Subject: two-axis robot for our snack case packer

Hello,

We build packing machines. For our next cell we need a two-axis parallel pick-and-place robot. It lifts a row of about six snack bags out of a channel and lowers it into an open case. We expect to build 60 a year.

The bags stand on edge, side by side. A row is 300 to 350 mm long, 230 to 250 mm across and up to 125 mm high, and weighs 1 kg. The robot must reach 900 mm sideways and 300 mm up and down, at 30 rows a minute. The row has to stay level and land within 5 mm of the case's middle. We will also fit other equipment later, so the arm must carry 10 kg besides its own gripper, at 25 cycles a minute. One fitter should be able to take the gripper off with hand tools.

The robot hangs from the end of the cell's roof beam, a stainless box section 200 mm wide and 150 mm high with a 4 mm wall, which comes in level from the front. The beam end may carry 110 kg. The cell is 2 m wide inside, and the robot hangs in its middle.

You have 400 V three-phase for 3 kW of motors, and air at 6 bar. The cell is wiped down and sometimes splashed, so the electrical parts need IP65. After a stop or a power cut the arms must stay where they are, no gripper movement may start, and a trapped hand must be able to free itself.

Parts and labour should come to about €16,000 a robot, without the cabinet. We have our own machine shop, but no budget for dies or casting patterns, and one fitter assembles each robot.

Regards,
Head of engineering

---

**A row every two seconds**

Thirty rows a minute leaves 2 s for a cycle, so about 0.5 s for a 0.9 m transfer: 4 × 0.9 / 0.5² = 14 m/s². I design for 16. Lifting at that rate, the 1 kg row asks 1 × (9.8 + 16) = 26 N of grip. I lay the linkage out for 1000 × 350 mm, to leave room for setting up.

**Where the two drives stand**

| Layout | At the brief's limits | Result |
|---|---|---|
| Two carriages on a rail, 600 mm struts | top of travel 260 mm below the rail: 450 + 30 + √(600² − 260²) = 1021 mm from the middle | through the cell wall; 500 mm struts, 160 mm down, reach 954 mm and leave 46 mm for half a carriage, its buffer and the rail's end |
| Two arms on one common axis | the second drive, 356 mm long, hangs in front of the arms | needs a second support beside the beam |
| Two shoulders 440 mm apart | both drives behind one plate | chosen |

Upper arms are 540 mm and forearms 870 mm between pivots. At the farthest corner the shoulder-to-wrist distance is √(690² + 1000²) = 1215 mm, against 1410 stretched. The shoulders work from 22° above the horizontal to 85° below. The software range is 41° and 96°.

**Keeping the row level**

A third servo at the wrist would need its own drive, reducer and cable through every joint. The price aim and the 3 kW decide against it. Two parallelograms do the job: base, upper arm, bell crank and upper rod; then crank, forearm, wrist and lower rod. At first touch of either buffer the upper one is 19.5° from dead centre. Within the working area the lower one stays 41° away.

The rods are 20 × 2.5 mm tube. The lower buckles at π² × 193 000 × 5370 / 870² = 13.5 kN. Right- and left-hand threads let a turn of the rod trim the level. The crank's web sits next to the forearm, so the lower rod runs only 57 mm in front of the forearms' mid-plane.

**What each shoulder must give**

A 1.5 kW motor gives 4.8 N m through a 40:1 planetary gearbox: 4.8 × 40 × 0.94 = 180 N m rated, at 3000 / 40 = 75 rpm, or 450°/s. The drive limits the peak to the gearbox's 480 N m. With 10 kg at 25 cycles a minute I estimate 140 N m rms and 300 peak, provided the path's corners are blended. Stopping at each corner would take about 190 rms, over the rating.

The arm bolts straight to the output flange. Twelve M6 screws at some 13 kN hold 12 × 13 000 × 0.15 × 0.0315 = 737 N m by friction.

**Arms that survive an overrun**

Polyurethane buffers stand 2° beyond the software range and meet the arms on solid ribs. A 200 J overrun squeezes one by 20 mm at about 20 kN (½ × 20 kN × 20 mm). I estimate 380 to 440 MPa at the arm's first window. That rules out 6061, so the upper arms are 7075, 25 mm thick, tapering from 100 to 50 mm. Plate this thick yields at about 470, so the stress round every window must be calculated before release, and the chords widened if need be.

The forearms work mainly as struts. They are 6061, 50 × 44 mm, with an 18 mm web. Nineteen slots save 19 × 681 mm² × 18 mm × 2.7 g/cm³ = 0.63 kg in each.

**Elbows and wrist**

Each elbow turns on two sealed 6004 bearings on a 20 mm pin. The right pin is longer and also carries the crank. At the wrist the levelling rod adds tilt, so each forearm gets a back-to-back pair of 7203-B bearings between two cheeks. The bearing maker's grinding sets their preload, so no length cut in the shop affects it. I estimate up to 4.7 kN on one bearing in a hard stop with 10 kg, against 5.5 kN static.

**Holding bags by their sides**

Suction cups would find only crimped seals on bags that stand on edge. A fork underneath could not leave a full case. Four plates close round the row instead.

- **Side plates.** A 32 mm cylinder pulls 345 N at 5 bar. Less 20 % drag, 276 × 42.5 / 214 = 55 N reaches each lower edge. Two edges at a friction of 0.35 hold 38 N. A bearing in a slot links both jaws, so they centre the row. Empty jaws close to 250 mm, so a 300 mm row always takes the full force.
- **Front and rear plates.** These slide on size 15 rails, whose 100 N m tipping rating covers the jaw's 30 N m. A 12 mm cylinder pulls 42 N against stops set to the bags.

**Lines across three joints**

One 5/3 valve works all four jaws, which saves valves and leaves two air tubes and one switch cable to run down the right arm. As the arm moves, they flex only in free bows between cushioned clips or sleeves. Without current the valve vents both sides of every cylinder.

**Pieces at sixty a year**

| Pieces | Material | Process and what it asks |
|---|---|---|
| Base plate | 6061 | milled; both gearbox seats bored in one set-up |
| Upper arms, jaw fingers | 7075 | milled; windows with 7 mm corners in the arms |
| Forearms, crank, wrist, gripper frame | 6061 | milled; gripper frame anodised |
| Elbow, crank and wrist pins | 420 stainless | turned, hardened, ground |
| Posts, spacers, jaw shafts | 303 stainless | turned |
| Rods | 304 tube | sawn; turned inserts welded in, bored through to vent |
| Hanger | 304 | welded, then its flange faced flat |
| Jaw plates, clamp strips | 304, 5052, 6061 | laser cut, flat |
| Connector panel | 304 | laser cut, bent once |
| Bumpers | acetal | turned |

None of this needs a die or pattern. The beam limit settles the base plate: 5.6 million mm³ is 15 kg in aluminium and 44 in steel, which would lift the robot from 85 to 114 kg.

Motors, gearboxes, bearings, rod ends, rails, cylinders, valve and connectors are bought.

**Assembly and service**

The base plate goes on the hanger first, then buffers, drives, panel and valve. Arms, forearms and crank follow, and the wrist closes the loop. The rods are fitted and trimmed. The gripper is built aside and goes up under the tool face on two dowels, with four M8 screws from below. Three screws release any jaw plate. One fitter can do it all: the heaviest lift is the 15 kg base plate.

**Against the brief**

| Target | Verdict |
|---|---|
| 900 × 300 mm reach | met: 1000 × 350 |
| 30 rows a minute; 10 kg at 25 | to be tested; needs blended corners |
| Row 300–350 × 230–250 × 125 mm | met: side plates open to 378 mm at the bags' top; stops set from 220 to 260; over 135 mm of height |
| Grip | 38 N against 26, if friction reaches 0.35; to be tested |
| Level, within 5 mm | to be tested; see below |
| 2 m cell | met: 220 + 540 + 122 + 14 = 896 mm from the middle |
| 110 kg | met by estimate, 85 kg, or 95 with the extra 10; to be weighed |
| Roof beam | met: flange welded to its end |
| 400 V, 3 kW, 6 bar | met: two 1.5 kW motors; jaws regulated to 5 bar |
| IP65 | motors IP65, connectors IP67; coils and jaw switches to be confirmed |
| Safe stop | spring-applied brakes and a venting valve; vented jaws can be pushed open by hand; holding to be tested |
| Gripper off by one fitter | met: four screws, two tubes, one plug |
| €16,000 | not costed; quotes and shop hours to be added up; served by levelling rods, one valve and no special tooling |

Weak spots still open:

- Slotted forearms and windowed arms are soft across their plane, an estimated 8 to 11 N/mm with a first mode near 3.3 Hz. Moves must be shaped for it, and cases need about 5 mm a side beyond the open plates' 402 × 286 mm, or a funnel. The buyer must be asked for their inside size.
- At 16 m/s² the gripper may pitch 0.3°, which moves the plates' edges about 2 mm. Swing and backlash must be added before the 5 mm is judged.
- An overrun with the extra 10 kg brings the arm near yield and puts an estimated 12 kN in the lower rod, which buckles at 13.5. A 25 × 2.5 mm tube, good for over 20 kN, must replace it, and speed with the 10 kg be capped until the arm is proved. After such an overrun, arm, gearbox and wrist bearings are inspected; both rods and the anchor post are inspected after any overrun.
- A held row drops when the stop circuit opens; whether it may is a question for the buyer.
- Vented side jaws may sag shut: each open plate puts 0.96 × 9.8 × 69 / 54 = 12 N on its piston, as the slanted slot makes the lever arm 54 mm there. Seal drag must be shown to hold that, or a spring added.
- High-strength screws at the hubs, gearboxes, jaw carriages and rod ends are not stainless. The blackened ones would rust and need a zinc-flake coating.

design.py (build123d, millimetres) builds the pieces and their assembly, and ends with product, the parts list, where each made piece names the folder of its shop programs. Its other words: bodies: what moves as one, the first standing still; joins: how the copies of a body hold; joints: a tree, each at 0 in the pose drawn; stops: copies that meet at the end of a range; loops: pins that close a linkage; couples: gears, screws, belts and cables; cables: drawn only; order: each copy with the way it comes from, and how far; show: about six seconds of the product at work; stands: false if it is held, hung or bolted down; mounted: what a wall, door or bench holds; in_place: wound, tied or threaded where it sits; yearly: how many are made in a year; spec: the ratings, loads, sizes and flows of such a product; drives: what moves each axis; tools: tool points with their payload; unit: two parts of one bought reducer or screw. Part 1 of 4:

FILE: design.py
"""Two-axis planar parallel robot that packs rows of snack bags into cases.

Two geared servo motors on an overhead plate swing the upper arms; two slotted forearms close the loop at the wrist.
A bell crank and two rods keep the wrist level, and four air-driven plates close round the row of bags.
"""
from collections import namedtuple
from math import acos, asin, atan2, cos, degrees, dist, hypot, radians, sin, sqrt, tan

from build123d import *


# ---------------------------------------------------------------- linkage
SHOULDER_X = 220
UPPER, FORE, WRIST_X = 540, 870, 30  # pivot to pivot; each wrist pivot from the middle
LEFT_DROP, RIGHT_DROP = 7, 10.5  # the upper arms below the horizontal, as drawn
RAISED, LOWERED, OVERRUN = 41, 96, 2  # the shoulders' range, and the buffers beyond it
LOW_ARM, LOW_ANGLE = 88, 148  # the bell crank's arm for the lower rod
HIGH_ARM, HIGH_ANGLE = 265, 62.5  # its arm for the upper rod, which stays 10 degrees or more off dead centre with either buffer crushed

# ---------------------------------------------------------------- threads and fits
PITCH = {3: 0.5, 4: 0.7, 5: 0.8, 6: 1, 8: 1.25, 10: 1.5, 12: 1.75, 16: 2}
CORE = {3: 2.5, 4: 3.3, 5: 4.2, 6: 5, 8: 6.8, 10: 8.5, 12: 10.2}
CLEAR = {3: 3.4, 4: 4.5, 5: 5.5, 6: 6.6, 8: 9, 10: 11, 12: 13.5}
COUNTERBORE = {3: (6.5, 3.5), 4: (8, 4.5), 5: (10, 5.5), 6: (11, 6.5)}
CAP_HEAD = {3: (5.5, 2.5), 4: (7, 3), 5: (8.5, 4), 6: (10, 5), 8: (13, 6), 10: (16, 8), 12: (18, 10)}  # ISO 4762: head, key
SUNK_HEAD, SUNK_KEY = 2.24, {6: 4}  # ISO 10642: head, times the thread; key
LEAD = 0.5  # lead-in chamfer of seats and spigots
PLAY = 0.02  # a spigot under its H7 seat
PRESS = 0.02  # an N7 seat under its bearing
REAM_STOCK = 0.2
DOWEL_SLIP = 0.05  # the top plate is reamed so much over the pairs of dowels that stand in uprights and tool block
BALL_WASHER = (10.5, 25, 4)  # hardened, under each rod end's ball
G18, G18_PITCH = 9.728, 0.907  # G1/8 port

# ---------------------------------------------------------------- bearings: bore, outside, width, inner ring
ELBOW_BEARING = (20, 42, 12, 27)  # 6004-2RS
# The wrist's bearings stand back to back with nothing between them, so their maker's grinding alone sets the preload. A pair's lines of load meet the pin 36 apart.
WRIST_BEARING, WRIST_BALL = (17, 40, 12, 26), 7  # 7203-B-2RS
CIRCLIP_GROOVE, CIRCLIP_SLOT, CIRCLIP_T = 42.5, 1.85, 1.75  # DIN 472, 40 x 1.75
CIRCLIP_BACK, CIRCLIP_LUG, CIRCLIP_HOLE, CIRCLIP_GAP = 3.9, 5.8, 2.5, 7
JAW_BEARING = (12, 24, 6, 15.5)  # 6901-2RS
SHOULDER_W, SPACER_COLLAR, COLLAR_ROOM = 2.5, 3, 0.5  # in an eye: what backs an outer ring; the width of the spacer's collar, and its play in the shoulder

# ---------------------------------------------------------------- gearbox, size 110, from its output face backward
FLANGE_D, FLANGE_CIRCLE, FLANGE_THREAD = 80, 63, 14  # ISO 9409-1
HUB_ANGLES = [0, 45, 67.5, 90, 112.5, 135, 180, 225, 247.5, 270, 292.5, 315]
HUB_DOWEL_ANGLE = 22.5
GEAR_PILOT, GEAR_RIM, GEAR_CIRCLE, GEAR_BODY = 110, 145, 135, 120
GEAR_SEAT, GEAR_RIM_T, GEAR_BACK, GEAR_LENGTH = 29, 8, 106, 156
RING_R, SUN_R, FIRST_SUN_R = 41, 10.2, 5.9  # pitch radii, 5:1 behind 8:1
OUTPUT_RATIO, RATIO = 5, 40
TAPER_BEARING, TAPER_AT = (65, 90, 17), (15, 58)  # 32913
ADAPTER_CIRCLE, ADAPTER_GRIP, HUB_SCREW_AT = 96, 13, 128
MOTOR_SEAL, MOTOR_SEAL_GROOVE = (116, 2), (2.7, 1.5)  # O-ring under the motor's flange: bore and cord; its groove: width and depth

# ---------------------------------------------------------------- servo motor 1.5 kW, from its flange backward
MOTOR_FLANGE, MOTOR_FLANGE_T, MOTOR_PILOT, MOTOR_CIRCLE = 130, 12, 110, 145
MOTOR_BODY, MOTOR_BODY_END, MOTOR_CAP, MOTOR_END = 112, 165, 96, 200
MOTOR_SHAFT, MOTOR_SHAFT_L, KEY = 22, 42, (8, 7, 28)
POWER_AT, SIGNAL_AT, SOCKET_DROP = (-74, -140), (-62, -183), 16  # the motor's two angled sockets
CONTACTS = 9  # where the cable ends in a plug
POWER_WAY, SIGNAL_WAY = (0, 0, 1), (0, -1, 0)
POWER_PLUG, SENSOR_PLUG = (23, 27, 56, 10), (8, 10, 30, 2.5)  # M23, M8: thread, grip, length, cable
VALVE_LEAD = 4
SIGNAL_PLUG, VALVE_PLUG, GRIPPER_PLUG = ((12, 15, 42, cable) for cable in (7, 2 * VALVE_LEAD, 6))  # M12, each with pins that fit no other's socket

# ---------------------------------------------------------------- base
BASE_Y, BASE_T = 38, 25  # front face and thickness
BASE_HALF, BASE_TOP = 348, 245
BASE_WAIST = [(BASE_HALF, 24), (308, -10), (290, -55)]
BASE_EAR = [(285, BASE_TOP), (315, 275), (360, 275), (380, 255), (380, 205), (BASE_HALF, 160)]  # round an upper post
BASE_FOOT = [(126, -170), (85, -170), (50, -125)]  # round a lower post
GEAR_RECESS = GEAR_RIM + 2
GAUGE_HOLES = [(side * 330, z) for side in (-1, 1) for z in (108, 126)]  # M8, for the gauge that zeroes the arms
BEAM_W, BEAM_H, BEAM_WALL, BEAM_L, BEAM_Z = 200, 150, 4, 250, 123
HANGER_W, HANGER_H, HANGER_T, HANGER_R, HANGER_STOCK = 220, 242, 12, 10, 3  # the stock is faced off after welding
HANGER_BOLT_Z = 103
HANGER_BOLTS = [(x, -HANGER_BOLT_Z) for x in (-75, 75)] + [(x, HANGER_BOLT_Z) for x in (-90, -30, 30, 90)]
HANGER_DOWELS, BASE_DOWEL_DEEP = [(x, HANGER_BOLT_Z) for x in (-60, 60)], 12.5
POST_SPIGOT, POST_SPIGOT_L, POST_D, POST_HEAD, POST_HEAD_T, POST_THREAD, ANCHOR_D = 35, 24, 41, 47, 3, 24, 28
POST_WASHER = (CLEAR[12], POST_HEAD, 8)
# The lower buffers meet the arms on their first rib, the upper ones on their second. One takes the gripper's overrun at full speed, 200 J, in 20 of its wall's 30, with 20 kN.
BUFFER_BORE, BUFFER_D, LOW_BUFFER_ARM = 40, 100, 177
BUFFER_L = BASE_Y  # to the upper arms' front, so that the posts' heads lie outside their plane
PANEL_W, PANEL_UP, PANEL_OUT, PANEL_T, PANEL_BEND, PANEL_Z = 300, 50, 90, 2, 2, 120
PANEL_SCREWS, PANEL_SCREW_UP, PANEL_ROW, EARTH_X = (-105, -32, 105), 32, 55, 32
EARTH_WASHER = (6.4, 11, 0.7)  # DIN 6798, whose teeth are left off
POWER_X, SIGNAL_X, VALVE_X, GRIPPER_X = (-125, 125), (-90, 90), -58, 58  # the sockets: both motors, their encoders, the valve, the gripper's switches
M12_X = (*SIGNAL_X, VALVE_X, GRIPPER_X)
POWER_MOUNT, SIGNAL_MOUNT, REGULATOR_MOUNT, MOUNT_PITCH, PANEL_NUT_T = 25, 16, 30, 1.5, 4  # their threads in the panel
VALVE_AT, VALVE_BODY, VALVE_SCREWS = (0, -30), (80, 27, 18), [(-8, -9), (8, -9)]
VALVE_OUTLETS, VALVE_EXHAUSTS = (-9.5, 9.5), (-16, 16)

# ---------------------------------------------------------------- the three lines to the gripper, which bend only between cushioned clips and sleeves
CLIP_D, CLIP_REACH, CLIP_W, CLIP_T, CLIP_THREAD = 13, 15, 12, 2, 10
BASE_CLIPS = [((105, 30), 90), ((331, 30), 270)]  # beside the valve, and where the shoulder's loop begins: the screw's place, and the lines' heading
ARM_CLIP, FORE_CLIP, WRIST_CLIP = ((244.5, -16), 45), ((777, -15), 0), (32, 228)  # the last from the right wrist pivot, along the forearm's mean heading
ELBOW_CLIP = ((509, -16), 0)  # on the upper arm's end, where the elbow's bow begins, behind the pin's nut
STAND_BORE, STAND_D, SHOULDER_STAND, FORE_STAND, WRIST_STAND, ELBOW_STAND = 5.3, 10, 30, 20, 10, 30  # the spacers that lift the loops clear of every edge
SLEEVE_L, SLEEVE_WALL, LINE_D, LANE = 40, 1.5, 6, 6.5

# ---------------------------------------------------------------- upper arm
ARM_T, ARM_HUB_R, ARM_END_R, ARM_CHORD, WINDOW_R = 25, 50, 25, 17, 7
WINDOWS = [(0, 141), (162, 234), (255, 498)]
ARM_RECESS, ARM_DOWEL_DEEP = 3, 8
ARM_SLOPE = degrees(asin((ARM_HUB_R - ARM_END_R) / UPPER))
ARM_TIE = 393

# ---------------------------------------------------------------- forearm, alike on both faces
FORE_W, FORE_T, EYE_T, WRIST_EYE_T = 50, 44, 50, 36
EYE_END, RAMP = 42, (825, 850)
EYE_STEP = (EYE_T - FORE_T) / 2
POCKET, POCKET_R, FORE_FLANGE, FORE_WEB = (52, 816), 8, 4, 18
SLOT_FIRST, SLOT_PITCH, SLOTS, SLOT_W, SLOT_L, SLOT_ANGLE = 79, 39.3, 19, 16, 30, -55
ELBOW_TIE, FORE_TIES, FORE_TIE = 2, (7, 11, 16), 22  # the slots that ties pass through, the last beyond the lower buffer, and how far in from the edge

# ---------------------------------------------------------------- elbows and bell crank
ELBOW_GAP, CRANK_GAP = 4, 3
COLLAR_D, PIN_SHORT, PIN_SUNK, PIN_THREAD, PIN_TAIL, PIN_TAPPED = 26, 0.5, 2, 16, 26, 18
PIN_FLANGE, PIN_FLANGE_T = 36, 4  # sunk in the upper arm
PIN_KEY, PIN_KEY_DEEP, PIN_KEY_PILOT = 8, 8, (8.2, 11)  # the socket that holds a pin still while its nut is turned
RELIEF, THREAD_RELIEF, RELIEF_R = (2, 0.6), (3.5, 1.5), 0.5  # width and depth
WASHER_T, SPACER_D, SPACER_PLAY = 5, 25, 0.2
CRANK_T, CRANK_BOSS_R, CRANK_BOSS_L, CRANK_END_R, CRANK_FILLET = 18, 30, 68, 13, 15  # the web lies at the boss's rear, next to the forearm

# ---------------------------------------------------------------- levelling rods, with M10 rod ends (ISO 12240-4, series K)
ROD_D, ROD_WALL, ROD_START = 20, 2.5, 33  # the lower rod buckles at 13.5 kN
INSERT_L, INSERT_NOSE, INSERT_TAPER, INSERT_SPIGOT, INSERT_THREAD = 24, 14, 8, 12, 18
INSERT_FLATS, INSERT_FLATS_L = 17, 16  # for the spanner that trims the level
BALL_BORE, BALL_W, BALL_D, ROD_EYE_D, ROD_EYE_W, ROD_END_L, ROD_END_THREAD = 10, 14, 19.05, 28, 10.5, 48, 29
JAM_NUT_T = 5

# ---------------------------------------------------------------- wrist; heights count from its pivots
CHEEK_HALF, CHEEK_TOP, CHEEK_T, CHEEK_R, EAR_R = 47, 29, 12, 3, 15
CHEEK_GAP, WRIST_SPACER_D = 48, 24
WRIST_SPACER_L = CHEEK_GAP / 2 - WRIST_BEARING[2]
WRIST_SEAT = WRIST_EYE_T / 2 + WRIST_BEARING[2]
PIN_SEAT, WRIST_PIN_SHORT, WRIST_PIN_TAPPED = 4, 0.3, 14
TOOL_FACE, BLOCK_H = -82, 30
CHEEK_SCREWS, CHEEK_DOWELS = [(x, -72) for x in (-36, 36)], [(x, -60) for x in (-39, 39)]
TOOL_SCREWS = [(side * x, -side * 13) for side in (-1, 1) for x in (7, 22)]  # where a key passes fingers, guides and brackets from below
TOOL_DOWELS = [(-24, -14), (24, 10)]  # they let the gripper on one way round only
DOWEL_DEEP, CHEEK_DOWEL_L, CHEEK_DOWEL_DEEP, BLOCK_THREAD = 7, 60, 6.2, 15

# ---------------------------------------------------------------- gripper frame
GRIP_HALF, TOP_DEEP = 96, 112  # half its depth, and half the top plate's
TOP_T, UPRIGHT_T, UPRIGHT_GAP, UPRIGHT_BOTTOM = 12, 15, 83, -142
WING_TOP, WING_T, WING_GROOVE = -103, 10, 2
PIVOT_X, PIVOT_Z, HINGE_W, HINGE_T, HINGE_HOLE = 123, -149, 35, 14, 19
HINGE_SEAT, JAW_FLOAT = 10, 0.1  # the bearing's seat, from inside; the end play on each side of a jaw
UPRIGHT_SCREWS, UPRIGHT_DOWELS, WING_SCREWS, HINGE_SCREWS = (-85, -45, 45, 85), (-65, 65), (-76, 0, 76), (-11, 11)
WING_SLOT = (80, 48, 38, 44, 6)  # the tubes' way: middle, size, corner
RIB_L, RIB_W, RIB_H = 160, 16, 12  # under a wing's outer edge, between the hinge blocks: it carries the bolt that ends the opening stroke
SMALL_DOWEL_DEEP, SMALL_THREAD, LONG_THREAD = 5.5, 12, 14

# ---------------------------------------------------------------- side jaws; sizes from the pivot, x outward
SPLAY, SIDE_STROKE = 4, 15  # open, as drawn
LEVER_W, LEVER_HALF, LEVER_IN, LEVER_HUB, LEVER_OUT, LEVER_T, LEVER_PAD = 100, 11, -21, 18, 60, 12, 9
LEVER_NOTCH = (-16, 55, 8.5)  # round the cylinder: floor, width, corner
LEVER_BORE_L = 140  # over a square boss at each end, which backs the shaft nearly up to its bearing
SHAFT_D, SHAFT_THREAD, SHAFT_WASHER = JAW_BEARING[0], 12, (5.3, 15, 1.2)  # ISO 7093
FINGER_T, FINGER_GROOVE, FINGER_IN, FINGER_SHANK, FINGER_SCREWS, SET_SCREWS = 10, 3, -15, 20, (-10, 12), (-22, 22)
FINGER_WALL, SLOT_PLAY, SLOT_SPARE = 4, 0.1, 1  # round a slot; across it, and beyond each end of the travel
ROLLER, SLOT_LEVEL = (5, 16, 12, 11), 8  # NATR5-PP: bore, outside, width, outer ring. Its slot is level with the jaw shut so far, amid the rows' angles, so the piston only pulls
LINK_BEARING, LINK_WASHER = (5, 13, 4, 7.6), (5.3, 10, 1)  # 695-2RS and ISO 7089: on the right finger, it runs in a slot of the left, so both jaws swing alike
LINK_PIN, LAP_X = (-122, -48), -85  # its place, and where the fingers begin to overlap
SIDE_SCREWS, SIDE_SCREW_Z = (-35, 0, 35), 4
SIDE_T, SIDE_SHOULDER, SIDE_DROP, PLATE_R, STRIP_T = 3, -18, -214, 6, 4
STOPS, STOP_L = [(-15, -30), (11, 10)], 60  # the bolts that end the closing and the opening stroke
CYLINDER_X = 80.5
CLEVIS_D, CLEVIS_L, CLEVIS_PIN, CLEVIS_GAP, CLEVIS_ROOT, CLEVIS_STUD = 20, 26, 19, 12.2, 3, 10
FORK_PIN_L, FORK_GROOVE_AT, FORK_CLIP = 23, 20.3, (4, 9, 0.7)  # DIN 6799: groove, outside, thickness

# ---------------------------------------------------------------- front and rear jaws
BAR_Y, BAR_T, BAR_HALF, BAR_TOP, BAR_BOTTOM, BAR_RISE = 130, 10, 125, -156, -189, -128
BAR_SCREWS, BAR_DOWEL, PUNCH_HOLE = [(x, -136) for x in (-22, 0, 22)], (34, -152), 3.3  # a punch reaches the dowel through a hole too small to let it out
STRIP_SCREWS, STRIP_TOP, FRONT_T, FRONT_BOTTOM = [(x, -180) for x in (-89, 0, 89)], -170, 3, -365
STRIP_SLOT = 10  # the strip's outer holes are drawn out so far
FRONT_STROKE, FRONT_AT = 30, (21, -153)  # the stroke, and the cylinder's axis
HEAD_W, HEAD_T, HEAD_TOP, HEAD_BOTTOM = 81, 10, -127, -163  # the slide's head, behind the crossbar
LEG_T, LEG_L, LEG_TOP, LEDGE, SLIDE_R = 8, 40, -112, 2.5, 6.5  # its leg on the carriage, and the ledge that squares it
BRACKET_Y, BRACKET_T, BRACKET_SPAN, BRACKET_IN, BRACKET_SCREWS = 10.5, 10, (-168, -114), 6, (-120, -133)  # the fingers pass between the two brackets
RAIL_Z, RAIL_START, RAIL_L, RAIL_PITCH, RAIL_THREAD = -131, -2.5, 92, 60, 8
RAIL_W, RAIL_WAIST, RAIL_PLAY, RAIL_POCKET_R, INNER_GROOVE = 15, 11, 0.05, 4.5, 3  # profile rail, size 15 (ISO 12090-1), and its seat
CARRIAGE_H, CARRIAGE_GAP, CARRIAGE_W, CARRIAGE_L, CARRIAGE_BLOCK, CARRIAGE_PITCH, CARRIAGE_THREAD = 28, 4.3, 34, 61.4, 39.4, 26, 5
BUMPER_D, BUMPER_L, BUMPER_TOP, PEG_X, PEG_D, PEG_L = 15, 25, -109, (0, -22), 8, 70
PEG_SHIFT, PEG_WASHER = 20, (8.4, 16, 1.6)  # the pegs slide in slots, to stop the plates at the bags' length, 220 to 260; ISO 7089

# ---------------------------------------------------------------- air and switches on the gripper
AirCylinder = namedtuple("AirCylinder", "wide long pitch thread rod flats out rod_thread port port_at port_deep")
SIDE_AIR = AirCylinder(44, 49.5, 34, 6, 12, 10, 7, 6, G18, 9, 7.5)  # thin series with magnet, 32 x 15
FRONT_AIR = AirCylinder(27.5, 65, 16, 4, 6, 5, 4.5, 3, 5, 6, 4.5)  # compact, 12 x 30
MANIFOLD, MANIFOLD_Y, GALLERY_Y, GALLERY_Z = (60, 28, 18), 54.5, (-7, 7), 10
INLET_X, MANIFOLD_SCREWS, PORT_THREAD = -20, (2, 20), 6
INLET_AXIS, INLET_REACH, INLET_RISE = 8, 15, 45  # the inlet elbows, which face the wrist's clip
SPLITTER_AT, SPLITTER, SPLITTER_OUTLET, SPLITTER_SCREWS = (-32.5, 84), (48, 28, 12), (14, 0), [(3, y) for y in (-9, 9)]
SPLITTER_INPUTS = [(-6, 6.5), (-18, 6.5), (-18, -6.5), (-6, -6.5)]  # right, left, front and rear jaw
SWITCH_L, SWITCH_H, SWITCH_SCREW = 29, 4.5, 11
ELBOW_AXIS, ELBOW_REACH, ELBOW_LEAN, FITTING_L, BRANCH_L, BRANCH_SPREAD = 11, 18.5, 30, 18, 24, 5
SIDE_ORIFICE, FRONT_ORIFICE, ORIFICE_L = 0.8, 0.4, 1  # in both fittings of a cylinder, where they set its speed


# ---------------------------------------------------------------- sizes that follow
def polar(r, angle, origin=(0, 0)):
    return (origin[0] + r * cos(radians(angle)), origin[1] + r * sin(radians(angle)))


def heading(a, b):
    return degrees(atan2(b[1] - a[1], b[0] - a[0]))


def swung(point, angle):
    """Where a point of a side jaw goes when the jaw shuts by that angle."""
    return polar(hypot(*point), heading((0, 0), point) - angle)


def arm_half(s):
    """Half the upper arm's width, s from its shoulder."""
    return (ARM_HUB_R - s * sin(radians(ARM_SLOPE))) / cos(radians(ARM_SLOPE))


def linkage(height):
    """Both elbows and the middle of the wrist, with the shoulders at that height."""
    left, right = polar(UPPER, 180 + LEFT_DROP, (-SHOULDER_X, height)), polar(UPPER, -RIGHT_DROP, (SHOULDER_X, height))
    span = (left[0] + WRIST_X, left[1]), (right[0] - WRIST_X, right[1])
    return left, right, polar(FORE, heading(*span) - degrees(acos(dist(*span) / 2 / FORE)), span[0])


SHOULDER_Z = -linkage(0)[2][1] - FRONT_BOTTOM  # z = 0 is the jaws' lower edge as drawn, and no floor: the robot hangs, and reaches below it
LEFT_SHOULDER, RIGHT_SHOULDER = (-SHOULDER_X, SHOULDER_Z), (SHOULDER_X, SHOULDER_Z)
LEFT_ELBOW, RIGHT_ELBOW, WRIST = linkage(SHOULDER_Z)
LEFT_WRIST, RIGHT_WRIST = (WRIST[0] - WRIST_X, WRIST[1]), (WRIST[0] + WRIST_X, WRIST[1])
ANCHOR, CRANK_HIGH = (polar(HIGH_ARM, HIGH_ANGLE, p) for p in (RIGHT_SHOULDER, RIGHT_ELBOW))
WRIST_LOW, CRANK_LOW = (polar(LOW_ARM, LOW_ANGLE, p) for p in (RIGHT_WRIST, RIGHT_ELBOW))
EAR = polar(LOW_ARM, LOW_ANGLE, (WRIST_X, 0))

MID_Y = -ELBOW_GAP - EYE_T / 2  # the plane of the forearms and the gripper
CRANK_Y = -ELBOW_GAP - EYE_T - CRANK_GAP - CRANK_BOSS_L / 2
WEB_Z = CRANK_T - CRANK_BOSS_L / 2  # the front of the crank's web
BALL_OUT = BALL_WASHER[2] + BALL_W / 2
LOW_ROD_Y, HIGH_ROD_Y = CRANK_Y - WEB_Z - BALL_OUT, CRANK_Y + CRANK_BOSS_L / 2 + BALL_OUT
FLANGE_Y, BASE_BACK = ARM_T - ARM_RECESS, BASE_Y + BASE_T
GEAR_RECESS_DEEP = BASE_BACK - FLANGE_Y - GEAR_SEAT
SHORT_JOURNAL = EYE_T - PIN_SHORT
LONG_JOURNAL = SHORT_JOURNAL + CRANK_GAP + CRANK_BOSS_L
ANCHOR_L = BASE_Y - HIGH_ROD_Y - BALL_OUT
EAR_T = MID_Y - CHEEK_GAP / 2 - LOW_ROD_Y - BALL_OUT  # the front cheek, over its ear's boss
PIN_END = PIN_SEAT - WRIST_PIN_SHORT  # how far a pin enters a cheek
WRIST_PIN_L = CHEEK_GAP + 2 * PIN_END
UPPER_TUBE_L, LOWER_TUBE_L = (length - 2 * (ROD_START + INSERT_L) for length in (UPPER, FORE))
CRANK_ENDS = [(HIGH_ARM, 0), polar(LOW_ARM, LOW_ANGLE - HIGH_ANGLE)]

LOW_BUFFER_ANGLE = -LOWERED - OVERRUN + ARM_SLOPE - degrees(asin((ARM_HUB_R + BUFFER_D / 2) / LOW_BUFFER_ARM))
HIGH_POST, LOW_POST = polar(HIGH_ARM, HIGH_ANGLE, (SHOULDER_X, 0)), polar(LOW_BUFFER_ARM, LOW_BUFFER_ANGLE, (SHOULDER_X, 0))
POSTS = [(-HIGH_POST[0], HIGH_POST[1]), (-LOW_POST[0], LOW_POST[1]), LOW_POST, HIGH_POST]
SEATS = [(-SHOULDER_X, 0), (SHOULDER_X, 0)]
GEAR_SCREWS = [polar(GEAR_CIRCLE / 2, 45 * k) for k in range(8)]
HUB_SCREWS, HUB_DOWEL = [polar(FLANGE_CIRCLE / 2, a) for a in HUB_ANGLES], polar(FLANGE_CIRCLE / 2, HUB_DOWEL_ANGLE)
ADAPTER_SCREWS, MOTOR_SCREWS = ([polar(d / 2, 45 + 90 * k) for k in range(4)] for d in (ADAPTER_CIRCLE, MOTOR_CIRCLE))
BASE_BOLTS, BASE_DOWELS = ([(x, BEAM_Z + z) for x, z in holes] for holes in (HANGER_BOLTS, HANGER_DOWELS))
BASE_M5 = [(x, PANEL_Z + PANEL_SCREW_UP) for x in PANEL_SCREWS] + [at for at, _ in BASE_CLIPS]
BASE_EARTH = (EARTH_X, PANEL_Z + PANEL_SCREW_UP)
BASE_M3 = [(VALVE_AT[0] + x, VALVE_AT[1] - y) for x, y in VALVE_SCREWS]
CHEEK_CLIP = polar(CLIP_REACH, WRIST_CLIP[1] + 90, polar(*WRIST_CLIP, (WRIST_X, 0)))

TOP_BOTTOM, WING_BOTTOM = TOOL_FACE - TOP_T, WING_TOP - WING_T
UPRIGHT_X = UPRIGHT_GAP / 2 + UPRIGHT_T / 2
TOP_HALF = UPRIGHT_GAP / 2 + UPRIGHT_T
WING_IN, WING_OUT = TOP_HALF - WING_GROOVE, PIVOT_X + HINGE_W / 2
HINGE_Y, HINGE_H = GRIP_HALF - HINGE_T / 2, WING_BOTTOM - PIVOT_Z
HINGE_FLOOR = GRIP_HALF - HINGE_T + HINGE_SEAT
SHAFT_HALF = HINGE_FLOOR + 2 * JAW_FLOAT  # the washers bear on the shaft's ends, and leave the bearings free
PEG_Y = -(BAR_Y - HEAD_T - FRONT_STROKE - BUMPER_D / 2)
PEGS = [(side * x, side * PEG_Y) for side in (1, -1) for x in PEG_X]
PEG_SLOTS = [(side * x, side * (PEG_Y - PEG_SHIFT / 2)) for side in (1, -1) for x in PEG_X]
SIDE_AIR_SCREWS, FRONT_AIR_SCREWS, CARRIAGE_SCREWS = ([(x, y) for x in (-pitch / 2, pitch / 2) for y in (-pitch / 2, pitch / 2)] for pitch in (SIDE_AIR.pitch, FRONT_AIR.pitch, CARRIAGE_PITCH))
ROD_TIP_Z = WING_BOTTOM - SIDE_AIR.long - SIDE_AIR.out - SIDE_STROKE
ROLLER_OPEN, ROLLER_SHUT = ((CYLINDER_X - PIVOT_X, ROD_TIP_Z - CLEVIS_PIN - PIVOT_Z + lift) for lift in (0, SIDE_STROKE))
SHUT = SLOT_LEVEL + degrees(asin(-swung(ROLLER_OPEN, SLOT_LEVEL + SPLAY)[1] / hypot(*ROLLER_SHUT))) - heading(ROLLER_SHUT, (0, 0))  # 15 degrees: the plates' lower edges are then 250 apart
ROLLER_SLOT = swung(ROLLER_OPEN, SPLAY), swung(ROLLER_SHUT, -SHUT)
LINK_SLOT = [swung((-2 * PIVOT_X - x, z), -angle) for angle in (-SPLAY, SHUT) for x, z in [swung(LINK_PIN, angle)]]  # the pin as the left jaw sees it, open and shut
PIN_LAP, SLOT_LAP = LINK_BEARING[2] + LINK_WASHER[2], FINGER_T - LINK_BEARING[2]  # cut from the right finger, and from the left
GROOVE_X, RAIL_Y, RAIL_SCREWS = UPRIGHT_GAP / 2 + INNER_GROOVE, RAIL_START + RAIL_L / 2, (-RAIL_PITCH / 2, RAIL_PITCH / 2)
CARRIAGE_X, CARRIAGE_Y = CARRIAGE_H - GROOVE_X, RAIL_Y + FRONT_STROKE / 2
SLOT_PLACES = [(SLOT_FIRST + k * SLOT_PITCH, 0) for k in range(SLOTS)]

UP, DOWN = (Align.CENTER, Align.CENTER, Align.MIN), (Align.CENTER, Align.CENTER, Align.MAX)


# ================================================================ features
def mouths(points, normal=(0, 0, 1)):
    """Places on a face, with z out of the material."""
    return Locations(*[Plane(origin=p, z_dir=normal).location for p in points])


def level(points, z):
    return [(x, y, z) for x, y in points]


def drilled(d, deep):
    Cylinder(d / 2, deep, align=DOWN, mode=Mode.SUBTRACT)


def tapped(d, deep):
    """A blind thread, with its core drilled three pitches deeper."""
    drilled(d, deep)
    drilled(CORE[d], deep + 3 * PITCH[d])


def reamed(d, deep):
    """A blind dowel hole, drilled a little deeper than the reamer goes."""
    drilled(d, deep)
    drilled(d - REAM_STOCK, deep + 0.6)


def lead_in(d, size=LEAD):
    Cone(d / 2, d / 2 + size, size, align=DOWN, mode=Mode.SUBTRACT)


def seat(d, deep):
    drilled(d, deep)
    lead_in(d)


def counterbored(d, through):
    drilled(CLEAR[d], through)
    drilled(*COUNTERBORE[d])


def countersunk(d, through):
    drilled(CLEAR[d], through)
    lead_in(CLEAR[d], (SUNK_HEAD * d - CLEAR[d]) / 2)


def shoulder_bore(bearing):
    return bearing[1] - 2 * SHOULDER_W


def bearing_eye(x, length, bearing):
    """Two seats, and between them a shoulder as long as the inner rings' spacer."""
    for side in (1, -1):
        with mouths([(x, 0, side * length / 2)], (0, 0, side)):
            seat(bearing[1] - PRESS, bearing[2])
            drilled(shoulder_bore(bearing), length)


def half_section(points, reliefs=()):
    """The sketch of a turned piece, from (radius, z); reliefs lists the corners that are round."""
    with BuildSketch(Plane.XZ) as sketch:
        with BuildLine():
            Polyline(*points, close=True)
        make_face()
        if reliefs:
            fillet([v for v in sketch.vertices() if any(dist((v.X, v.Y), corner) < 0.01 for corner in reliefs)], RELIEF_R)
    return sketch.sketch


def turned(points):
    with BuildPart() as piece:
        revolve(half_section(points), Axis.Z)
    return piece.part


def ring_section(bore, outside, length, edge=0.3):
    r0, r1 = bore / 2, outside / 2
    return [(r0 + edge, 0), (r1 - edge, 0), (r1, edge), (r1, length - edge), (r1 - edge, length), (r0 + edge, length), (r0, length - edge), (r0, edge)]


def spacer_section(bore, outside, length, collar, edge=0.3):
    """A ring with a collar round its middle, which keeps it in line for the pin."""
    ring, low, high = ring_section(bore, outside, length, edge), (length - SPACER_COLLAR) / 2, (length + SPACER_COLLAR) / 2
    return [*ring[:3], (outside / 2, low), (collar / 2, low), (collar / 2, high), (outside / 2, high), *ring[3:]]


def plain_ring(bore, outside, length, z=0):
    return turned([(bore / 2, z), (outside / 2, z), (outside / 2, z + length), (bore / 2, z + length)])


def tapered_link(r0, r1, length, angle=0):
    """Two circles and the tangents between them."""
    lean = degrees(acos((r0 - r1) / length))
    end = polar(length, angle)
    with BuildSketch() as sketch:
        Circle(r0)
        with Locations(end):
            Circle(r1)
        Polygon(polar(r0, angle - lean), polar(r1, angle - lean, end), polar(r1, angle + lean, end), polar(r0, angle + lean), align=None)
    return sketch.sketch


def octagon(across, corner):
    with BuildSketch() as sketch:
        Rectangle(across, across)
        chamfer(sketch.vertices(), corner)
    return sketch.sketch


def hexagon(across):
    with BuildSketch() as sketch:
        RegularPolygon(across / 2, 6, major_radius=False)
    return sketch.sketch


# ================================================================ base
def make_hanger_tube():
    # The cell's roof beam, TIG-welded to the flange, is cut off short
    with BuildPart() as tube:
        with BuildSketch():
            RectangleRounded(BEAM_W, BEAM_H, 2 * BEAM_WALL)
            RectangleRounded(BEAM_W - 2 * BEAM_WALL, BEAM_H - 2 * BEAM_WALL, BEAM_WALL, mode=Mode.SUBTRACT)
        extrude(amount=BEAM_L)
    return tube.part


def make_hanger_flange():
    with BuildPart() as flange:
        with BuildSketch():
            RectangleRounded(HANGER_W, HANGER_H, HANGER_R)
        extrude(amount=HANGER_T)
        with mouths(level(HANGER_BOLTS, HANGER_T)):
            drilled(CLEAR[12], HANGER_T)
        with mouths(level(HANGER_DOWELS, 0), (0, 0, -1)):
            drilled(10, DOWEL_DEEP)
    return flange.part


def make_base_plate():
    """z = 0 is the back, which takes the gearboxes, the panel and the valve."""
    right = BASE_EAR + BASE_WAIST + BASE_FOOT
    back = (0, 0, -1)
    with BuildPart() as plate:
        with BuildSketch() as outline:
            Polygon(*reversed(right), *[(-x, z) for x, z in right], align=None)
            fillet(outline.vertices(), 15)
        extrude(amount=BASE_T)
        with mouths(level(SEATS, 0), back):
            drilled(GEAR_RECESS, GEAR_RECESS_DEEP)
        with mouths(level(SEATS, GEAR_RECESS_DEEP), back):
            seat(GEAR_PILOT, BASE_T)
        with mouths([(sx + x, z, BASE_T) for sx, _ in SEATS for x, z in GEAR_SCREWS]):
            drilled(5, BASE_T)
        with mouths(level(POSTS, BASE_T)):
            seat(POST_SPIGOT, BASE_T)
        with mouths(level(BASE_BOLTS, BASE_T)):
            drilled(12, BASE_T)
        with mouths(level(BASE_DOWELS, BASE_T)):
            reamed(10, BASE_DOWEL_DEEP)
            lead_in(10)
        with mouths(level(GAUGE_HOLES, BASE_T)):
            drilled(8, BASE_T)
        with mouths(level(BASE_M5, 0), back):
            tapped(5, SMALL_THREAD)
        with mouths(level([BASE_EARTH], 0), back):
            tapped(6, SMALL_THREAD)
        with mouths(level(BASE_M3, 0), back):
            tapped(3, 9)
    return plate.part


def post_section():
    """Spigot, the buffer's seat, and the head's rim."""
    r, head, top = (POST_SPIGOT - PLAY) / 2, POST_HEAD / 2, BUFFER_L + POST_HEAD_T
    return [(0, -POST_SPIGOT_L), (r - LEAD, -POST_SPIGOT_L), (r, LEAD - POST_SPIGOT_L), (r, 0), (POST_D / 2 - LEAD, 0), (POST_D / 2, LEAD), (POST_D / 2, BUFFER_L), (head, BUFFER_L), (head, top - 1), (head - 1, top)]


def make_buffer_post():
    with BuildPart() as post:
        revolve(half_section(post_section() + [(0, BUFFER_L + POST_HEAD_T)]), Axis.Z)
        with mouths([(0, 0, -POST_SPIGOT_L)], (0, 0, -1)):
            tapped(12, POST_THREAD)
    return post.part


def anchor_post_section():
    r = ANCHOR_D / 2
    return post_section() + [(r, BUFFER_L + POST_HEAD_T), (r, ANCHOR_L - 1), (r - 1, ANCHOR_L), (0, ANCHOR_L)]


def make_anchor_post():  # the right arm's upper buffer post, drawn out to hold the upper rod
    with BuildPart() as post:
        revolve(half_section(anchor_post_section()), Axis.Z)
        with mouths([(0, 0, -POST_SPIGOT_L)], (0, 0, -1)):
            tapped(12, POST_THREAD)
        with mouths([(0, 0, ANCHOR_L)]):
            tapped(10, POST_THREAD)
    return post.part


def make_post_washer():
    return turned(ring_section(*POST_WASHER))


def make_buffer():
    return turned(ring_section(BUFFER_BORE, BUFFER_D, BUFFER_L, 1))


def panel_holes():
    """The shelf's holes along x, with their diameters."""
    return [(x, d + 0.5) for row, d in ((POWER_X, POWER_MOUNT), (M12_X, SIGNAL_MOUNT), ([0], REGULATOR_MOUNT)) for x in row]


def make_connector_panel():
    with BuildPart() as panel:
        with BuildSketch(Plane.YZ) as angle:
            Polygon((0, 0), (PANEL_OUT, 0), (PANEL_OUT, PANEL_T), (PANEL_T, PANEL_T), (PANEL_T, PANEL_UP), (0, PANEL_UP), align=None)
            fillet(angle.vertices().sort_by_distance((0, 0, 0))[0], PANEL_BEND + PANEL_T)
            fillet(angle.vertices().sort_by_distance((PANEL_T, PANEL_T, 0))[0], PANEL_BEND)
        extrude(amount=PANEL_W / 2, both=True)
        fillet(panel.edges().filter_by(Axis.Z).group_by(Axis.Y)[-1], PLATE_R)
        fillet(panel.edges().filter_by(Axis.Y).group_by(Axis.Z)[-1], PLATE_R)
        for x, d in panel_holes():
            with mouths([(x, PANEL_ROW, PANEL_T)]):
                drilled(d, PANEL_T)
        with mouths([(x, PANEL_T, PANEL_SCREW_UP) for x in PANEL_SCREWS], (0, 1, 0)):
            drilled(CLEAR[5], PANEL_T)
        with mouths([(EARTH_X, PANEL_T, PANEL_SCREW_UP)], (0, 1, 0)):
            drilled(CLEAR[6], PANEL_T)
    return panel.part


# ================================================================ links
def arm_windows():
    with BuildSketch() as windows:
        for start, end in WINDOWS:
            a, b = arm_half(start) - ARM_CHORD, arm_half(end) - ARM_CHORD
            Polygon((start, -a), (end, -b), (end, b), (start, a), align=None)
        with Locations((-ARM_HUB_R, 0)):
            Rectangle(3 * ARM_HUB_R, 2 * ARM_HUB_R, mode=Mode.SUBTRACT)
        Circle(ARM_HUB_R, mode=Mode.SUBTRACT)
        fillet(windows.vertices(), WINDOW_R)
    return windows.sketch


def make_upper_arm():
    """z = 0 is the back, which sits on the gearbox's flange."""
    back = (0, 0, -1)
    with BuildPart() as arm:
        extrude(tapered_link(ARM_HUB_R, ARM_END_R, UPPER), ARM_T)
        extrude(arm_windows(), ARM_T, mode=Mode.SUBTRACT)
        with mouths([(0, 0, 0)], back):
            seat(FLANGE_D, ARM_RECESS)
        with mouths(level([HUB_DOWEL], ARM_RECESS), back):
            reamed(6, ARM_DOWEL_DEEP)
        with mouths(level([ARM_CLIP[0], ELBOW_CLIP[0]], 0), back):
            tapped(5, CLIP_THREAD)
        with mouths(level(HUB_SCREWS, ARM_T)):
            counterbored(6, ARM_T)
        with mouths([(UPPER, 0, ARM_T)]):
            seat(PIN_FLANGE + 1, PIN_FLANGE_T)
        with mouths([(UPPER, 0, ARM_T - PIN_FLANGE_T)]):
            seat(ELBOW_BEARING[0], ARM_T)
    return arm.part


def make_forearm():
    """z = 0 is its middle plane; turned over, it serves the other side."""
    half = [(-FORE_W, EYE_T / 2), (EYE_END, EYE_T / 2), (EYE_END + EYE_STEP, FORE_T / 2), (RAMP[0], FORE_T / 2), (RAMP[1], WRIST_EYE_T / 2), (FORE + FORE_W, WRIST_EYE_T / 2)]
    with BuildPart() as arm:
        with BuildSketch():
            with Locations((FORE / 2, 0)):
                SlotCenterToCenter(FORE, FORE_W)
        extrude(amount=EYE_T / 2, both=True)
        with BuildSketch(Plane.XZ):
            Polygon(*[(x, -z) for x, z in half], *reversed(half), align=None)
        extrude(amount=FORE_W, both=True, mode=Mode.INTERSECT)
        for z in (FORE_WEB / 2, -FORE_WEB / 2 - FORE_T):
            with BuildSketch(Plane.XY.offset(z)):
                with Locations((sum(POCKET) / 2, 0)):
                    RectangleRounded(POCKET[1] - POCKET[0], FORE_W - 2 * FORE_FLANGE, POCKET_R)
            extrude(amount=FORE_T, mode=Mode.SUBTRACT)
        with BuildSketch():
            with Locations(*SLOT_PLACES):
                SlotCenterToCenter(SLOT_L, SLOT_W, rotation=SLOT_ANGLE)
        extrude(amount=FORE_WEB / 2, both=True, mode=Mode.SUBTRACT)
        bearing_eye(0, EYE_T, ELBOW_BEARING)
        with mouths([(FORE, 0, WRIST_EYE_T / 2)]):
            seat(WRIST_BEARING[1] - PRESS, WRIST_SEAT)
            drilled(shoulder_bore(WRIST_BEARING), WRIST_EYE_T)
        with Locations((FORE, 0, WRIST_BEARING[2])):
            Cylinder(CIRCLIP_GROOVE / 2, CIRCLIP_SLOT, align=UP, mode=Mode.SUBTRACT)
    return arm.part


def make_cable_forearm():  # the right one, with a thread for the lines' clip in its back
    with BuildPart() as arm:
        add(make_forearm())
        with mouths(level([FORE_CLIP[0]], FORE_WEB / 2)):
            tapped(5, CLIP_THREAD)
    return arm.part


def make_bell_crank():
    """The long arm lies along x; z = 0 is the middle of the boss."""
    between = (LOW_ANGLE - HIGH_ANGLE) / 2
    with BuildPart() as crank:
        with BuildSketch(Plane.XY.offset(WEB_Z)) as outline:
            add(tapered_link(CRANK_BOSS_R, CRANK_END_R, HIGH_ARM))
            add(tapered_link(CRANK_BOSS_R, CRANK_END_R, LOW_ARM, 2 * between))
            fillet(outline.vertices().sort_by_distance((*polar(CRANK_BOSS_R, between), 0))[0], CRANK_FILLET)
        extrude(amount=-CRANK_T)
        Cylinder(CRANK_BOSS_R, CRANK_BOSS_L)
        with mouths(level(CRANK_ENDS, WEB_Z)):
            drilled(BALL_BORE, CRANK_T)
        bearing_eye(0, CRANK_BOSS_L, ELBOW_BEARING)
    return crank.part


# ================================================================ pivots
def elbow_pin(journal):
    """z = 0 is the flange's front, flush with the upper arm; the thread and both ground seats end in a relief."""
    r, fit, thread = ELBOW_BEARING[0] / 2, (ELBOW_BEARING[0] - PLAY) / 2, PIN_THREAD / 2
    wide, deep = RELIEF
    shoulder, tip, end = PIN_SUNK - ARM_T, -ARM_T - PIN_TAIL, ELBOW_GAP + journal
    run_out = [(thread - THREAD_RELIEF[1], z) for z in (shoulder - THREAD_RELIEF[0], shoulder)]
    behind, before = ([(r - deep, z), (r - deep, z + wide)] for z in (-PIN_FLANGE_T - wide, ELBOW_GAP))
    section = [(0, tip), (thread - 1.5, tip), (thread, tip + 1.5), (thread, run_out[0][1]), *run_out, (fit - LEAD, shoulder), (fit, shoulder + LEAD), (fit, behind[0][1]), *behind,
               (PIN_FLANGE / 2, -PIN_FLANGE_T), (PIN_FLANGE / 2, 0), (COLLAR_D / 2 + ELBOW_GAP, 0), (COLLAR_D / 2, ELBOW_GAP), *before, (r, ELBOW_GAP + wide), (r, end - 1), (r - 1, end), (0, end)]
    with BuildPart() as pin:
        revolve(half_section(section, run_out + behind + before), Axis.Z)
        with mouths([(0, 0, end)]):
            tapped(6, PIN_TAPPED)
        pilot, floor = PIN_KEY_PILOT[0] / 2, tip + PIN_KEY_PILOT[1]
        revolve(half_section([(0, tip), (pilot, tip), (pilot, floor), (0, floor + pilot * tan(radians(20)))]), Axis.Z, mode=Mode.SUBTRACT)
        extrude(Plane.XY.offset(tip) * hexagon(PIN_KEY), PIN_KEY_DEEP, mode=Mode.SUBTRACT)
    return pin.part


def make_elbow_pin():
    return elbow_pin(SHORT_JOURNAL)


def make_crank_pin():
    return elbow_pin(LONG_JOURNAL)


PIN_WASHER = (CLEAR[6], COLLAR_D, WASHER_T)
CRANK_RING = (ELBOW_BEARING[0] + SPACER_PLAY, SPACER_D, CRANK_GAP)
WRIST_SPACER = (WRIST_BEARING[0] + SPACER_PLAY, WRIST_SPACER_D, WRIST_SPACER_L)
ELBOW_SPACER, CRANK_SPACER = ((ELBOW_BEARING[0] + SPACER_PLAY, SPACER_D, eye - 2 * ELBOW_BEARING[2], shoulder_bore(ELBOW_BEARING) - COLLAR_ROOM) for eye in (EYE_T, CRANK_BOSS_L))


def make_pin_washer():
    return turned(ring_section(*PIN_WASHER))


def make_elbow_spacer():
    return turned(spacer_section(*ELBOW_SPACER))


def make_crank_spacer():
    return turned(spacer_section(*CRANK_SPACER))


def make_crank_ring():
    return turned(ring_section(*CRANK_RING))


def make_wrist_spacer():  # from a cheek to the pair's inner rings
    return turned(ring_section(*WRIST_SPACER))


def wrist_pin_section():
    r, end = WRIST_BEARING[0] / 2, WRIST_PIN_L / 2
    return [(0, -end), (r - LEAD, -end), (r, LEAD - end), (r, end - LEAD), (r - LEAD, end), (0, end)]


def make_wrist_pin():
    with BuildPart() as pin:
        revolve(half_section(wrist_pin_section()), Axis.Z)
        for side in (1, -1):
            with mouths([(0, 0, side * WRIST_PIN_L / 2)], (0, 0, side)):
                drilled(6, WRIST_PIN_TAPPED)
                drilled(CORE[6], WRIST_PIN_L)
    return pin.part


# ================================================================ levelling rods
def rod_tube(length):
    with BuildPart() as tube:
        with BuildSketch():
            Circle(ROD_D / 2)
            Circle(ROD_D / 2 - ROD_WALL, mode=Mode.SUBTRACT)
        extrude(amount=length)
    return tube.part


def make_upper_rod():
    return rod_tube(UPPER_TUBE_L)


def make_lower_rod():
    return rod_tube(LOWER_TUBE_L)

def rod_insert_section():
    r, end = ROD_D / 2 - ROD_WALL - 0.05, INSERT_L + INSERT_SPIGOT
    return [(0, 0), (INSERT_NOSE / 2, 0), (ROD_D / 2, INSERT_TAPER), (ROD_D / 2, INSERT_L), (r, INSERT_L), (r, end - 1), (r - 1, end), (0, end)]


def make_rod_insert():
    """TIG-welded into the tube; tapped right-hand for one end of a rod and left-hand for the other."""
    with BuildPart() as insert:
        revolve(half_section(rod_insert_section()), Axis.Z)
        with mouths([(0, 0, 0)], (0, 0, -1)):
            tapped(10, INSERT_THREAD)
            drilled(CORE[10], INSERT_L + INSERT_SPIGOT)  # the core goes through, and vents the tube while it is welded
        with Locations(*[(0, side * (INSERT_FLATS + ROD_D) / 2, 0) for side in (1, -1)]):
            Box(ROD_D, ROD_D, INSERT_FLATS_L, align=UP, mode=Mode.SUBTRACT)
    return insert.part


# ================================================================ wrist
WRIST_PINS = [(-WRIST_X, 0), (WRIST_X, 0)]
REAR_CLIP = (-CHEEK_CLIP[0], CHEEK_CLIP[1])


def cheek(ear):
    """z = 0 is the inner face. The front one has an ear and a boss for the lower rod, the rear one a thread for the lines' clip."""
    inner, bottom = (0, 0, -1), TOOL_FACE + 0.5
    with BuildPart() as plate:
        with BuildSketch() as outline:
            with Locations((0, (CHEEK_TOP + bottom) / 2)):
                RectangleRounded(2 * CHEEK_HALF, CHEEK_TOP - bottom, CHEEK_R)
            if ear:
                with Locations(EAR):
                    Circle(EAR_R)
                roots = [(-CHEEK_HALF, EAR[1] - sqrt(2) * EAR_R - CHEEK_HALF - EAR[0]), (EAR[0] + sqrt(2) * EAR_R + EAR[1] - CHEEK_TOP, CHEEK_TOP)]
                Polygon(polar(EAR_R, 225, EAR), roots[0], (-CHEEK_HALF, 0), roots[1], polar(EAR_R, 45, EAR), align=None)
                fillet([outline.vertices().sort_by_distance((*root, 0))[0] for root in roots], 7)
        extrude(amount=CHEEK_T)
        with mouths(level(WRIST_PINS + CHEEK_SCREWS, CHEEK_T)):
            countersunk(6, CHEEK_T)
        with mouths(level(WRIST_PINS, 0), inner):
            seat(WRIST_BEARING[0], PIN_SEAT)
        with mouths(level(CHEEK_DOWELS, 0), inner):
            reamed(6, CHEEK_DOWEL_DEEP)
        if ear:
            with mouths(level([EAR], EAR_T)):
                Cylinder(EAR_R, EAR_T, align=DOWN)
                drilled(BALL_BORE, EAR_T)
        else:
            with mouths(level([REAR_CLIP], CHEEK_T)):
                drilled(5, CHEEK_T)
    return plate.part


def make_front_cheek():
    return cheek(True)


def make_rear_cheek():
    return cheek(False)


def make_tool_block():
    """z = 0 is the tool face: four M8 and two dowels."""
    with BuildPart() as block:
        Box(2 * CHEEK_HALF, CHEEK_GAP, BLOCK_H, align=UP)
        with mouths(level(TOOL_SCREWS, 0), (0, 0, -1)):
            tapped(8, BLOCK_THREAD)
        with mouths(level(TOOL_DOWELS, 0), (0, 0, -1)):
            reamed(6, DOWEL_DEEP)
        for side in (1, -1):
            with mouths([(x, side * CHEEK_GAP / 2, z - TOOL_FACE) for x, z in CHEEK_SCREWS], (0, side, 0)):
                tapped(6, BLOCK_THREAD)
        with mouths([(x, CHEEK_GAP / 2, z - TOOL_FACE) for x, z in CHEEK_DOWELS], (0, 1, 0)):
            drilled(6, CHEEK_GAP)
    return block.part


# ================================================================ gripper
TOP_SCREWS = [(side * UPRIGHT_X, y) for side in (1, -1) for y in UPRIGHT_SCREWS]
TOP_DOWELS = [(side * UPRIGHT_X, y) for side in (1, -1) for y in UPRIGHT_DOWELS]
TOP_M4 = [(x, MANIFOLD_Y) for x in MANIFOLD_SCREWS] + [(SPLITTER_AT[0] + x, SPLITTER_AT[1] + y) for x, y in SPLITTER_SCREWS]
WING_CYLINDER_HOLES, WING_HINGE_HOLES = [(CYLINDER_X + x, y) for x, y in SIDE_AIR_SCREWS], [(PIVOT_X + x, side * HINGE_Y) for side in (1, -1) for x in HINGE_SCREWS]
WING_DOWELS, WING_STOPS = [(PIVOT_X, side * HINGE_Y) for side in (-1, 1)], [(PIVOT_X + x, y) for x, y in STOPS]
UPRIGHT_WING_HOLES = [(y, WING_TOP - WING_T / 2) for y in WING_SCREWS]
UPRIGHT_BRACKET_HOLES, UPRIGHT_RAIL_HOLES = [(BRACKET_Y + BRACKET_T / 2, z) for z in BRACKET_SCREWS], [(y - RAIL_Y, RAIL_Z) for y in RAIL_SCREWS]
BRACKET_HOLES = [(FRONT_AT[0] + x, FRONT_AT[1] + z) for x, z in FRONT_AIR_SCREWS]
LEG_HOLES = [(CARRIAGE_X + LEG_T, CARRIAGE_Y + y, RAIL_Z + z) for y, z in CARRIAGE_SCREWS]
GROOVE_W, FINGER_GROOVE_W, BRACKET_GROOVE_W = WING_T + 0.1, FINGER_T + 0.1, BRACKET_T + 0.1
JAW_SPACER = (SHAFT_D + SPACER_PLAY, JAW_BEARING[3], HINGE_FLOOR - JAW_BEARING[2] - JAW_FLOAT - LEVER_BORE_L / 2)


def make_top_plate():
    with BuildPart() as plate:
        Box(2 * TOP_HALF, 2 * TOP_DEEP, TOP_T, align=UP)
        with BuildSketch():
            with Locations(*PEG_SLOTS):
                SlotCenterToCenter(PEG_SHIFT, CLEAR[PEG_D], rotation=90)
        extrude(amount=TOP_T, mode=Mode.SUBTRACT)
        with mouths(level(TOOL_SCREWS, TOP_T)):
            drilled(CLEAR[8], TOP_T)
        with mouths(level(TOOL_DOWELS, TOP_T)):
            reamed(6 + DOWEL_SLIP, SMALL_DOWEL_DEEP)
        with mouths(level(TOP_SCREWS, TOP_T)):
            counterbored(5, TOP_T)
        with mouths(level(TOP_DOWELS, 0), (0, 0, -1)):
            reamed(4 + DOWEL_SLIP, SMALL_DOWEL_DEEP)
        with mouths(level(TOP_M4, TOP_T)):
            drilled(4, TOP_T)
    return plate.part


def make_upright():
    """x runs along the gripper's depth, y is the height from the wrist pivots, z = 0 the inner face, which takes one jaw's rail and the other's cylinder bracket."""
    with BuildPart() as upright:
        with Locations((0, (TOP_BOTTOM + UPRIGHT_BOTTOM) / 2, 0)):
            Box(2 * GRIP_HALF, TOP_BOTTOM - UPRIGHT_BOTTOM, UPRIGHT_T, align=UP)
        with Locations((0, WING_TOP - WING_T / 2, UPRIGHT_T)):
            Box(2 * GRIP_HALF, GROOVE_W, WING_GROOVE, align=DOWN, mode=Mode.SUBTRACT)
        with BuildSketch():
            with Locations((-RAIL_Y, RAIL_Z)):
                RectangleRounded(RAIL_L + 2 * RAIL_POCKET_R, RAIL_W + RAIL_PLAY, RAIL_POCKET_R)
            with Locations((BRACKET_Y + BRACKET_T / 2, (TOP_BOTTOM + UPRIGHT_BOTTOM) / 2)):
                Rectangle(BRACKET_GROOVE_W, TOP_BOTTOM - UPRIGHT_BOTTOM)
        extrude(amount=INNER_GROOVE, mode=Mode.SUBTRACT)
        with mouths(level(UPRIGHT_WING_HOLES, UPRIGHT_T)):
            drilled(CLEAR[5], UPRIGHT_T)
        with mouths(level(UPRIGHT_BRACKET_HOLES + UPRIGHT_RAIL_HOLES, UPRIGHT_T)):
            counterbored(5, UPRIGHT_T)
        with mouths([(x, TOP_BOTTOM, UPRIGHT_T / 2) for x in UPRIGHT_SCREWS], (0, 1, 0)):
            tapped(5, SMALL_THREAD)
        with mouths([(x, TOP_BOTTOM, UPRIGHT_T / 2) for x in UPRIGHT_DOWELS], (0, 1, 0)):
            reamed(4, SMALL_DOWEL_DEEP)
    return upright.part


def make_wing_plate():
    """x counts from the gripper's middle."""
    x, y, wide, long, corner = WING_SLOT
    with BuildPart() as wing:
        with Locations(((WING_IN + WING_OUT) / 2, 0, 0)):
            Box(WING_OUT - WING_IN, 2 * GRIP_HALF, WING_T, align=UP)
        with BuildSketch():
            with Locations((WING_OUT - RIB_W / 2, 0)):
                SlotOverall(RIB_L, RIB_W, rotation=90)
        extrude(amount=-RIB_H)
        with BuildSketch():
            with Locations((x, y), (x, -y)):
                RectangleRounded(wide, long, corner)
        extrude(amount=WING_T, mode=Mode.SUBTRACT)
        with mouths(level(WING_CYLINDER_HOLES, WING_T)):
            counterbored(SIDE_AIR.thread, WING_T)
        with mouths(level(WING_HINGE_HOLES, WING_T)):
            counterbored(5, WING_T)
        with mouths(level(WING_DOWELS, 0), (0, 0, -1)):
            reamed(4, SMALL_DOWEL_DEEP)
        with mouths(level(WING_STOPS, WING_T)):
            drilled(5, WING_T)
        with mouths(level(WING_STOPS[1:], -RIB_H), (0, 0, -1)):
            drilled(CLEAR[5], RIB_H)
        with mouths([(WING_IN, y, WING_T / 2) for y in WING_SCREWS], (-1, 0, 0)):
            tapped(5, LONG_THREAD)
    return wing.part


def make_hinge_block():
    """The pivot is the origin; z = 0 is the inner face."""
    with BuildPart() as block:
        with BuildSketch():
            Circle(HINGE_W / 2)
            Rectangle(HINGE_W, HINGE_H, align=(Align.CENTER, Align.MIN))
        extrude(amount=HINGE_T)
        with mouths([(0, 0, 0)], (0, 0, -1)):
            seat(JAW_BEARING[1] - PRESS, HINGE_SEAT)
            drilled(HINGE_HOLE, HINGE_T)
        with mouths([(x, HINGE_H, HINGE_T / 2) for x in HINGE_SCREWS], (0, 1, 0)):
            tapped(5, LONG_THREAD)
        with mouths([(0, HINGE_H, HINGE_T / 2)], (0, 1, 0)):
            reamed(4, SMALL_DOWEL_DEEP)
    return block.part


def jaw_shaft_section():
    r = (SHAFT_D - PLAY) / 2
    half = [(r, SHAFT_HALF - LEAD), (r - LEAD, SHAFT_HALF), (0, SHAFT_HALF)]
    return [(r, -z) for r, z in reversed(half)] + half


def make_jaw_shaft():
    with BuildPart() as shaft:
        revolve(half_section(jaw_shaft_section()), Axis.Z)
        for side in (1, -1):
            with mouths([(0, 0, side * SHAFT_HALF)], (0, 0, side)):
                tapped(5, SHAFT_THREAD)
    return shaft.part


def make_jaw_spacer():  # one on each side of a lever, up to the bearing's inner ring
    return turned(ring_section(*JAW_SPACER))


def make_jaw_lever():
    """The pivot runs along y; x is outward."""
    floor, wide, corner = LEVER_NOTCH
    with BuildPart() as lever:
        with BuildSketch() as outline:
            with Locations(((LEVER_IN + LEVER_OUT) / 2, 0)):
                Rectangle(LEVER_OUT - LEVER_IN, LEVER_W)
            Rectangle(2 * LEVER_HALF, LEVER_BORE_L)
            fillet(outline.vertices().sort_by_distance((0, 0, 0))[:4], corner)
        extrude(amount=LEVER_HALF, both=True)
        with Locations(((LEVER_HUB + LEVER_OUT - LEVER_PAD) / 2, 0, LEVER_HALF - LEVER_T)):
            Box(LEVER_OUT - LEVER_PAD - LEVER_HUB, LEVER_BORE_L, LEVER_T, align=DOWN, mode=Mode.SUBTRACT)
        with Locations(((LEVER_IN + LEVER_HUB) / 2, 0, -LEVER_HALF)):
            Box(LEVER_HUB - LEVER_IN, FINGER_GROOVE_W, FINGER_GROOVE, align=UP, mode=Mode.SUBTRACT)
        with BuildSketch():
            with Locations((floor, 0)):
                RectangleRounded(wide, wide, corner, align=(Align.MAX, Align.CENTER))
        extrude(amount=LEVER_HALF, both=True, mode=Mode.SUBTRACT)
        with mouths([(0, LEVER_BORE_L / 2, 0)], (0, 1, 0)):
            seat(SHAFT_D, LEVER_BORE_L)
        with mouths([(x, 0, LEVER_HALF) for x in FINGER_SCREWS]):
            counterbored(4, 2 * LEVER_HALF)
        with mouths([(0, y, -LEVER_HALF) for y in SET_SCREWS], (0, 0, -1)):
            drilled(5, LEVER_HALF)
        with mouths([(LEVER_OUT, y, SIDE_SCREW_Z) for y in SIDE_SCREWS], (1, 0, 0)):
            tapped(5, SMALL_THREAD)
    return lever.part


FINGER_TOP = FINGER_GROOVE - LEVER_HALF


def finger_slot(ends, roller):
    """A roller's track, from the two ends of its travel."""
    with BuildSketch() as slot:
        with Locations(tuple((a + b) / 2 for a, b in zip(*ends))):
            SlotCenterToCenter(dist(*ends) + 2 * SLOT_SPARE, roller + SLOT_PLAY, rotation=heading(*ends))
    return slot.sketch
